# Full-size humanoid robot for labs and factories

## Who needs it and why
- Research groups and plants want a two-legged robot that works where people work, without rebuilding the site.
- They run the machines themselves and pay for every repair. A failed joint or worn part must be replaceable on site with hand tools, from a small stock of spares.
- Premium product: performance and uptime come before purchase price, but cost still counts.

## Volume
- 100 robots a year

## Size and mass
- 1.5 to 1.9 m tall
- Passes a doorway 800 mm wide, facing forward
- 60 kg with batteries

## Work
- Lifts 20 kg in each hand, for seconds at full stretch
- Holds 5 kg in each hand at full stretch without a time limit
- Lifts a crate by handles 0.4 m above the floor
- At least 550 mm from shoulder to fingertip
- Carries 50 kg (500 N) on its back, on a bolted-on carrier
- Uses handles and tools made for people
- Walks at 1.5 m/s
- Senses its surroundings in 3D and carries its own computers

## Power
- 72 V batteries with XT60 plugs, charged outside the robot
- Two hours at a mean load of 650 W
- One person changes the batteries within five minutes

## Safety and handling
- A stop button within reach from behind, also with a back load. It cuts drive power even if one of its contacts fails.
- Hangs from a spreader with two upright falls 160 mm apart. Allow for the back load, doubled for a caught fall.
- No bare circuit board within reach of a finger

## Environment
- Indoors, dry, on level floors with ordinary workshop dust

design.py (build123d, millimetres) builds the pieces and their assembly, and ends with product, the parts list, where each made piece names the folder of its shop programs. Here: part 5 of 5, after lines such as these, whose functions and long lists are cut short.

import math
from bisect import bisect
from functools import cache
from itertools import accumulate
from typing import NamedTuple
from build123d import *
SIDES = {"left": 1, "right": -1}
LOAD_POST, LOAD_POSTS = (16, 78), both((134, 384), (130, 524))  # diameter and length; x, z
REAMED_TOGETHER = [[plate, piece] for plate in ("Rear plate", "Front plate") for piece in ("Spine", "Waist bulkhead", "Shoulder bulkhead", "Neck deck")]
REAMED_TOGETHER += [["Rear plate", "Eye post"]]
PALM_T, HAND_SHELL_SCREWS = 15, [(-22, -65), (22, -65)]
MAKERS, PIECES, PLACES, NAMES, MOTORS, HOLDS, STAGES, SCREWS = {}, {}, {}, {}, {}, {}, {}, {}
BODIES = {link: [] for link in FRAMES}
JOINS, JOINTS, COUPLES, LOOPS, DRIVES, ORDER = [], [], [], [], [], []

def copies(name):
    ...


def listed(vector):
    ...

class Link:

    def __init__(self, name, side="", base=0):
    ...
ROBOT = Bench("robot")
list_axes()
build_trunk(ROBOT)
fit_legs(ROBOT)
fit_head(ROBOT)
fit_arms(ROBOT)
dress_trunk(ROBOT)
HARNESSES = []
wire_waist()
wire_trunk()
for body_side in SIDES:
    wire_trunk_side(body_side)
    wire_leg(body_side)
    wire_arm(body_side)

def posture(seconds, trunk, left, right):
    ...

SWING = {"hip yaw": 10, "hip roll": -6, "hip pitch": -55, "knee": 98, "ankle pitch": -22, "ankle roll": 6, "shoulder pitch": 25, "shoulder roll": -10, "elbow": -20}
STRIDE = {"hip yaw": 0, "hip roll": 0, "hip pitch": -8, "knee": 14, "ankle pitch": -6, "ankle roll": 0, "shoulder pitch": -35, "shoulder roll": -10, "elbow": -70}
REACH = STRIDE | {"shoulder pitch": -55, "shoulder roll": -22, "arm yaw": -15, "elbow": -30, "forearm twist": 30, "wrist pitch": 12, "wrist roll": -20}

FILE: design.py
CARRY = STRIDE | {"shoulder pitch": -40, "arm yaw": -10, "elbow": -85, "forearm twist": -20, "wrist roll": 15, "grip": 45}
SHOW = [posture(1.3, {"waist pitch": 14, "neck pitch": 12}, REACH, REACH),
        posture(1.4, {"waist yaw": 30, "neck yaw": 30}, CARRY, CARRY),
        posture(1.1, {"waist yaw": 8, "waist roll": -4, "neck yaw": -8, "neck roll": 4}, SWING, STRIDE),
        posture(1.1, {"waist yaw": -4, "waist roll": 2, "neck yaw": 4, "neck roll": -2}, STRIDE, SWING),
        posture(1.1, {}, {}, {})]

if __name__ == "__main__":
    assembly = Compound(children=[
        *copies("Pelvis plate"),  # Pelvis plate
        *copies("Slip ring stator"),  # Slip ring stator
        *copies("Slip ring rotor"),  # Slip ring rotor
        *copies("Screw M3x8"),  # Screw M3x8
        *copies("Hip housing"),  # Hip housing
        *copies("Hip main bearing outer ring"),  # Hip main bearing outer ring
        *copies("Hip main bearing inner ring"),  # Hip main bearing inner ring
        *copies("Hip output flange"),  # Hip output flange
        *copies("Hip lobed ring"),  # Hip lobed ring
        *copies("Dowel 6x45"),  # Dowel 6x45
        *copies("Medium ring rollers"),  # Medium ring rollers
        *copies("Bearing 6903 outer ring"),  # Bearing 6903 outer ring
        *copies("Bearing 6903 inner ring"),  # Bearing 6903 inner ring
        *copies("Wave washer 17"),  # Wave washer 17
        *copies("Medium cycloid disc"),  # Medium cycloid disc
        *copies("Needle bearing 22x8"),  # Needle bearing 22x8
        *copies("Hip eccentric shaft"),  # Hip eccentric shaft
        *copies("Medium pin carrier"),  # Medium pin carrier
        *copies("Lip seal 50"),  # Lip seal 50
        *copies("Hip stator stack"),  # Hip stator stack
        *copies("Hip stator windings"),  # Hip stator windings
        *copies("Hip rotor ring"),  # Hip rotor ring
        *copies("Hip rotor hub"),  # Hip rotor hub
        *copies("Encoder magnet 20"),  # Encoder magnet 20
        *copies("Hip end cap"),  # Hip end cap
        *copies("Screw M2.5x8"),  # Screw M2.5x8
        *copies("Hip driver board"),  # Hip driver board
        *copies("Button screw M2.5x5"),  # Button screw M2.5x5
        *copies("Tube bush 12"),  # Tube bush 12
        *copies("Hip cable tube"),  # Hip cable tube
        *copies("Encoder magnet 12"),  # Encoder magnet 12
        *copies("Tube guard 12"),  # Tube guard 12
        *copies("Screw M4x16"),  # Screw M4x16
        *copies("Waist saddle"),  # Waist saddle
        *copies("Terminator 360"),  # Terminator 360
        *copies("Waist cable tube"),  # Waist cable tube
        *copies("Waist yoke"),  # Waist yoke
        *copies("Screw M5x16"),  # Screw M5x16
        *copies("Cable bush 9"),  # Cable bush 9
        *copies("Thrust washer 12"),  # Thrust washer 12
        *copies("Waist cross"),  # Waist cross
        *copies("Needle bearing 12x12"),  # Needle bearing 12x12
        *copies("Dowel 12x28"),  # Dowel 12x28
        *copies("Screw M5x20"),  # Screw M5x20
        *copies("Rear plate"),  # Rear plate
        *copies("Dowel 6x12"),  # Dowel 6x12
        *copies("Dowel 4x12"),  # Dowel 4x12
        *copies("Load post"),  # Load post
        *copies("Countersunk screw M6x20"),  # Countersunk screw M6x20
        *copies("Eye post"),  # Eye post
        *copies("Thread insert"),  # Thread insert
        *copies("Spine"),  # Spine
        *copies("Cable clip 9"),  # Cable clip 9
        *copies("Button screw M3x6"),  # Button screw M3x6
        *copies("Inertial unit"),  # Inertial unit
        *copies("Board spacer"),  # Board spacer
        *copies("Power board"),  # Power board
        *copies("Button screw M3x12"),  # Button screw M3x12
        *copies("Waist bulkhead"),  # Waist bulkhead
        *copies("Medium housing"),  # Medium housing
        *copies("Medium main bearing outer ring"),  # Medium main bearing outer ring
        *copies("Medium main bearing inner ring"),  # Medium main bearing inner ring
        *copies("Medium output flange"),  # Medium output flange
        *copies("Medium lobed ring"),  # Medium lobed ring
        *copies("Dowel 6x36"),  # Dowel 6x36
        *copies("Medium eccentric shaft"),  # Medium eccentric shaft
        *copies("Medium stator stack"),  # Medium stator stack
        *copies("Medium stator windings"),  # Medium stator windings
        *copies("Medium rotor ring"),  # Medium rotor ring
        *copies("Medium rotor hub"),  # Medium rotor hub
        *copies("Medium end cap"),  # Medium end cap
        *copies("Medium driver board"),  # Medium driver board
        *copies("Medium cable tube"),  # Medium cable tube
        *copies("Screw M4x10"),  # Screw M4x10
        *copies("Waist crank"),  # Waist crank
        *copies("Screw M5x12"),  # Screw M5x12
        *copies("Washer M8"),  # Washer M8
        *copies("Waist rod"),  # Waist rod
        *copies("Rod end M8"),  # Rod end M8
        *copies("Rod end ball M8"),  # Rod end ball M8
        *copies("Jam nut M8"),  # Jam nut M8
        *copies("Screw M8x25"),  # Screw M8x25
        *copies("Shoulder bulkhead"),  # Shoulder bulkhead
        *copies("Graphics computer"),  # Graphics computer
        *copies("Fan"),  # Fan
        *copies("Button screw M3x16"),  # Button screw M3x16
        *copies("Motion computer"),  # Motion computer
        *copies("Neck deck"),  # Neck deck
        *copies("Servo case"),  # Servo case
        *copies("Servo output"),  # Servo output
        *copies("Neck bracket"),  # Neck bracket
        *copies("Screw M3x10"),  # Screw M3x10
        *copies("Left servo link"),  # Left servo link
        *copies("Button screw M4x12"),  # Button screw M4x12
        *copies("Front plate"),  # Front plate
        *copies("Brake resistor"),  # Brake resistor
        *copies("Screw M4x8"),  # Screw M4x8
        *copies("Shoulder stay"),  # Shoulder stay
        *copies("Button screw M3x8"),  # Button screw M3x8
        *copies("Cable bush 4.3"),  # Cable bush 4.3
        *copies("Battery tray"),  # Battery tray
        *copies("Button screw M4x8"),  # Button screw M4x8
        *copies("Dowel 12x60"),  # Dowel 12x60
        *copies("Waist rod spacer"),  # Waist rod spacer
        *copies("Screw M8x35"),  # Screw M8x35
        *copies("Left hip bracket"),  # Left hip bracket
        *copies("Cable bush 6"),  # Cable bush 6
        *copies("Cable clip 10"),  # Cable clip 10
        *copies("Left thigh frame"),  # Left thigh frame
        *copies("Cable bush 10"),  # Cable bush 10
        *copies("Cable bush 4.5"),  # Cable bush 4.5
        *copies("Fuse link 10"),  # Fuse link 10
        *copies("Large housing"),  # Large housing
        *copies("Large main bearing outer ring"),  # Large main bearing outer ring
        *copies("Large main bearing inner ring"),  # Large main bearing inner ring
        *copies("Large output flange"),  # Large output flange
        *copies("Large lobed ring"),  # Large lobed ring
        *copies("Dowel 8x50"),  # Dowel 8x50
        *copies("Large ring rollers"),  # Large ring rollers
        *copies("Bearing 3904 outer ring"),  # Bearing 3904 outer ring
        *copies("Bearing 3904 inner ring"),  # Bearing 3904 inner ring
        *copies("Wave washer 20"),  # Wave washer 20
        *copies("Large cycloid disc"),  # Large cycloid disc
        *copies("Needle bearing 25x12"),  # Needle bearing 25x12
        *copies("Large eccentric shaft"),  # Large eccentric shaft
        *copies("Large pin carrier"),  # Large pin carrier
        *copies("Lip seal 62"),  # Lip seal 62
        *copies("Large stator stack"),  # Large stator stack
        *copies("Large stator windings"),  # Large stator windings
        *copies("Large rotor ring"),  # Large rotor ring
        *copies("Large rotor hub"),  # Large rotor hub
        *copies("Encoder magnet 23"),  # Encoder magnet 23
        *copies("Large end cap"),  # Large end cap
        *copies("Large driver board"),  # Large driver board
        *copies("Large cable tube"),  # Large cable tube
        *copies("Knee housing"),  # Knee housing
        *copies("Needle bearing 66x8"),  # Needle bearing 66x8
        *copies("Knee crank"),  # Knee crank
        *copies("Screw M6x20"),  # Screw M6x20

        *copies("Knee bearing cup"),  # Knee bearing cup
        *copies("Knee bearing cone"),  # Knee bearing cone
        *copies("Knee spacer"),  # Knee spacer
        *copies("Foot plate"),  # Foot plate
        *copies("Sole"),  # Sole
        *copies("Thrust washer 10"),  # Thrust washer 10
        *copies("Cross"),  # Cross
        *copies("Needle bearing 10x8"),  # Needle bearing 10x8
        *copies("Dowel 10x24"),  # Dowel 10x24
        *copies("Left shank frame"),  # Left shank frame
        *copies("Terminator 120"),  # Terminator 120
        *copies("Dowel 10x32"),  # Dowel 10x32
        *copies("Small housing"),  # Small housing
        *copies("Small main bearing outer ring"),  # Small main bearing outer ring
        *copies("Small main bearing inner ring"),  # Small main bearing inner ring
        *copies("Small output flange"),  # Small output flange
        *copies("Small lobed ring"),  # Small lobed ring
        *copies("Dowel 5x32"),  # Dowel 5x32
        *copies("Small ring rollers"),  # Small ring rollers
        *copies("Bearing 3801 outer ring"),  # Bearing 3801 outer ring
        *copies("Bearing 3801 inner ring"),  # Bearing 3801 inner ring
        *copies("Wave washer 12"),  # Wave washer 12
        *copies("Small cycloid disc"),  # Small cycloid disc
        *copies("Needle bearing 16x6"),  # Needle bearing 16x6
        *copies("Small eccentric shaft"),  # Small eccentric shaft
        *copies("Small pin carrier"),  # Small pin carrier
        *copies("Lip seal 40"),  # Lip seal 40
        *copies("Small stator stack"),  # Small stator stack
        *copies("Small stator windings"),  # Small stator windings
        *copies("Small rotor ring"),  # Small rotor ring
        *copies("Small rotor hub"),  # Small rotor hub
        *copies("Encoder magnet 15"),  # Encoder magnet 15
        *copies("Small end cap"),  # Small end cap
        *copies("Small driver board"),  # Small driver board
        *copies("Tube bush 8"),  # Tube bush 8
        *copies("Small cable tube"),  # Small cable tube
        *copies("Encoder magnet 8"),  # Encoder magnet 8
        *copies("Ankle crank"),  # Ankle crank
        *copies("Button screw M4x10"),  # Button screw M4x10
        *copies("Lower ankle rod"),  # Lower ankle rod
        *copies("Rod end M6"),  # Rod end M6
        *copies("Rod end ball M6"),  # Rod end ball M6
        *copies("Jam nut M6"),  # Jam nut M6
        *copies("Button screw M6x16"),  # Button screw M6x16
        *copies("Ankle rod spacer"),  # Ankle rod spacer
        *copies("Button screw M6x22"),  # Button screw M6x22
        *copies("Upper ankle rod"),  # Upper ankle rod
        *copies("Knee axle"),  # Knee axle
        *copies("Axle bush"),  # Axle bush
        *copies("Button screw M6x12"),  # Button screw M6x12
        *copies("Pin sleeve"),  # Pin sleeve
        *copies("Knee rod"),  # Knee rod
        *copies("Knee bush"),  # Knee bush
        *copies("Pin washer"),  # Pin washer
        *copies("Left knee cap"),  # Left knee cap
        *copies("Left inner thigh"),  # Left inner thigh
        *copies("Left shin"),  # Left shin
        *copies("Left inner calf"),  # Left inner calf
        *copies("Left outer calf"),  # Left outer calf
        *copies("Toe cap"),  # Toe cap
        *copies("Heel cap"),  # Heel cap
        *copies("Left hip block"),  # Left hip block
        *copies("Right hip bracket"),  # Right hip bracket
        *copies("Right thigh frame"),  # Right thigh frame
        *copies("Right shank frame"),  # Right shank frame
        *copies("Right knee cap"),  # Right knee cap
        *copies("Right inner thigh"),  # Right inner thigh
        *copies("Right shin"),  # Right shin
        *copies("Right inner calf"),  # Right inner calf
        *copies("Right outer calf"),  # Right outer calf
        *copies("Right hip block"),  # Right hip block
        *copies("Pelvis cowl"),  # Pelvis cowl
        *copies("Hip module lid"),  # Hip module lid
        *copies("Screw M2.5x10"),  # Screw M2.5x10
        *copies("Large module lid"),  # Large module lid
        *copies("Left thigh front"),  # Left thigh front
        *copies("Left thigh top"),  # Left thigh top
        *copies("Left hub cap"),  # Left hub cap
        *copies("Left outer thigh"),  # Left outer thigh
        *copies("Right thigh front"),  # Right thigh front
        *copies("Right thigh top"),  # Right thigh top
        *copies("Right hub cap"),  # Right hub cap
        *copies("Right outer thigh"),  # Right outer thigh
        *copies("Neck sleeve"),  # Neck sleeve
        *copies("Head frame"),  # Head frame
        *copies("Lidar"),  # Lidar
        *copies("Stereo camera"),  # Stereo camera
        *copies("Shoulder bracket"),  # Shoulder bracket
        *copies("Left shoulder sleeve"),  # Left shoulder sleeve
        *copies("Left upper arm frame"),  # Left upper arm frame
        *copies("Cable bush 3.8"),  # Cable bush 3.8
        *copies("Fuse link 5"),  # Fuse link 5
        *copies("Tube guard 8"),  # Tube guard 8
        *copies("Left elbow bracket"),  # Left elbow bracket
        *copies("Palm"),  # Palm
        *copies("Phalanx"),  # Phalanx
        *copies("Fingertip"),  # Fingertip
        *copies("Thumb base"),  # Thumb base
        *copies("Thumb"),  # Thumb
        *copies("Hand bracket"),  # Hand bracket
        *copies("Left forearm frame"),  # Left forearm frame
        *copies("Cable bush 3"),  # Cable bush 3
        *copies("Fuse link 2"),  # Fuse link 2
        *copies("Screw M3x14"),  # Screw M3x14
        *copies("Wrist bracket"),  # Wrist bracket
        *copies("Small module lid"),  # Small module lid
        *copies("Left inner forearm"),  # Left inner forearm
        *copies("Left outer forearm"),  # Left outer forearm
        *copies("Left forearm inset"),  # Left forearm inset
        *copies("Trim magnet"),  # Trim magnet
        *copies("Hand shell"),  # Hand shell
        *copies("Right shoulder sleeve"),  # Right shoulder sleeve
        *copies("Right upper arm frame"),  # Right upper arm frame
        *copies("Right elbow bracket"),  # Right elbow bracket
        *copies("Right servo link"),  # Right servo link
        *copies("Right forearm frame"),  # Right forearm frame
        *copies("Right inner forearm"),  # Right inner forearm
        *copies("Right outer forearm"),  # Right outer forearm
        *copies("Right forearm inset"),  # Right forearm inset
        *copies("Left front arm shell"),  # Left front arm shell
        *copies("Left rear arm shell"),  # Left rear arm shell
        *copies("Left arm panel"),  # Left arm panel
        *copies("Right front arm shell"),  # Right front arm shell
        *copies("Right rear arm shell"),  # Right rear arm shell
        *copies("Right arm panel"),  # Right arm panel
        *copies("Battery"),  # Battery
        *copies("Back"),  # Back
        *copies("Stop button"),  # Stop button
        *copies("Panel nut"),  # Panel nut
        *copies("Power switch"),  # Power switch
        *copies("Lifting eye"),  # Lifting eye
        *copies("Battery door"),  # Battery door
        *copies("Belly"),  # Belly
        *copies("Chest inset"),  # Chest inset
        *copies("Left belly tab"),  # Left belly tab
        *copies("Right belly tab"),  # Right belly tab
        *copies("Chest"),  # Chest
        *copies("Left armhole trim"),  # Left armhole trim
        *copies("Right armhole trim"),  # Right armhole trim
        *copies("Breast plate"),  # Breast plate
        *copies("Nape"),  # Nape
        *copies("Helmet"),  # Helmet
        *copies("Crown"),  # Crown
        *copies("Visor"),  # Visor
        *copies("Ear"),  # Ear
    ])
    product = {
        "name": "Full-size bipedal humanoid robot", "yearly": 100, "balances": True,
        "pieces": PIECES, "bodies": BODIES, "joins": JOINS, "joints": JOINTS, "loops": LOOPS, "couples": COUPLES, "drives": DRIVES,
        "order": ORDER + ROBOT.steps,
        "tools": [{"on": NAMES[f"{side} palm"], "at": listed(Link("hand", side).point(-PALM_T, 0, -66)), "payload_kg": 20} for side in SIDES],
        "harnesses": HARNESSES, "show": SHOW, "tolerances": {"together": REAMED_TOGETHER},
        "carries": [{"on": [f"Load post-{k + 1}" for k in range(len(LOAD_POSTS))], "newtons": 500}],
        "spec": {"size": [None, None, 1720], "grams": 60000, "volts": 72, "watts": 650, "run_hours": 2},
    }
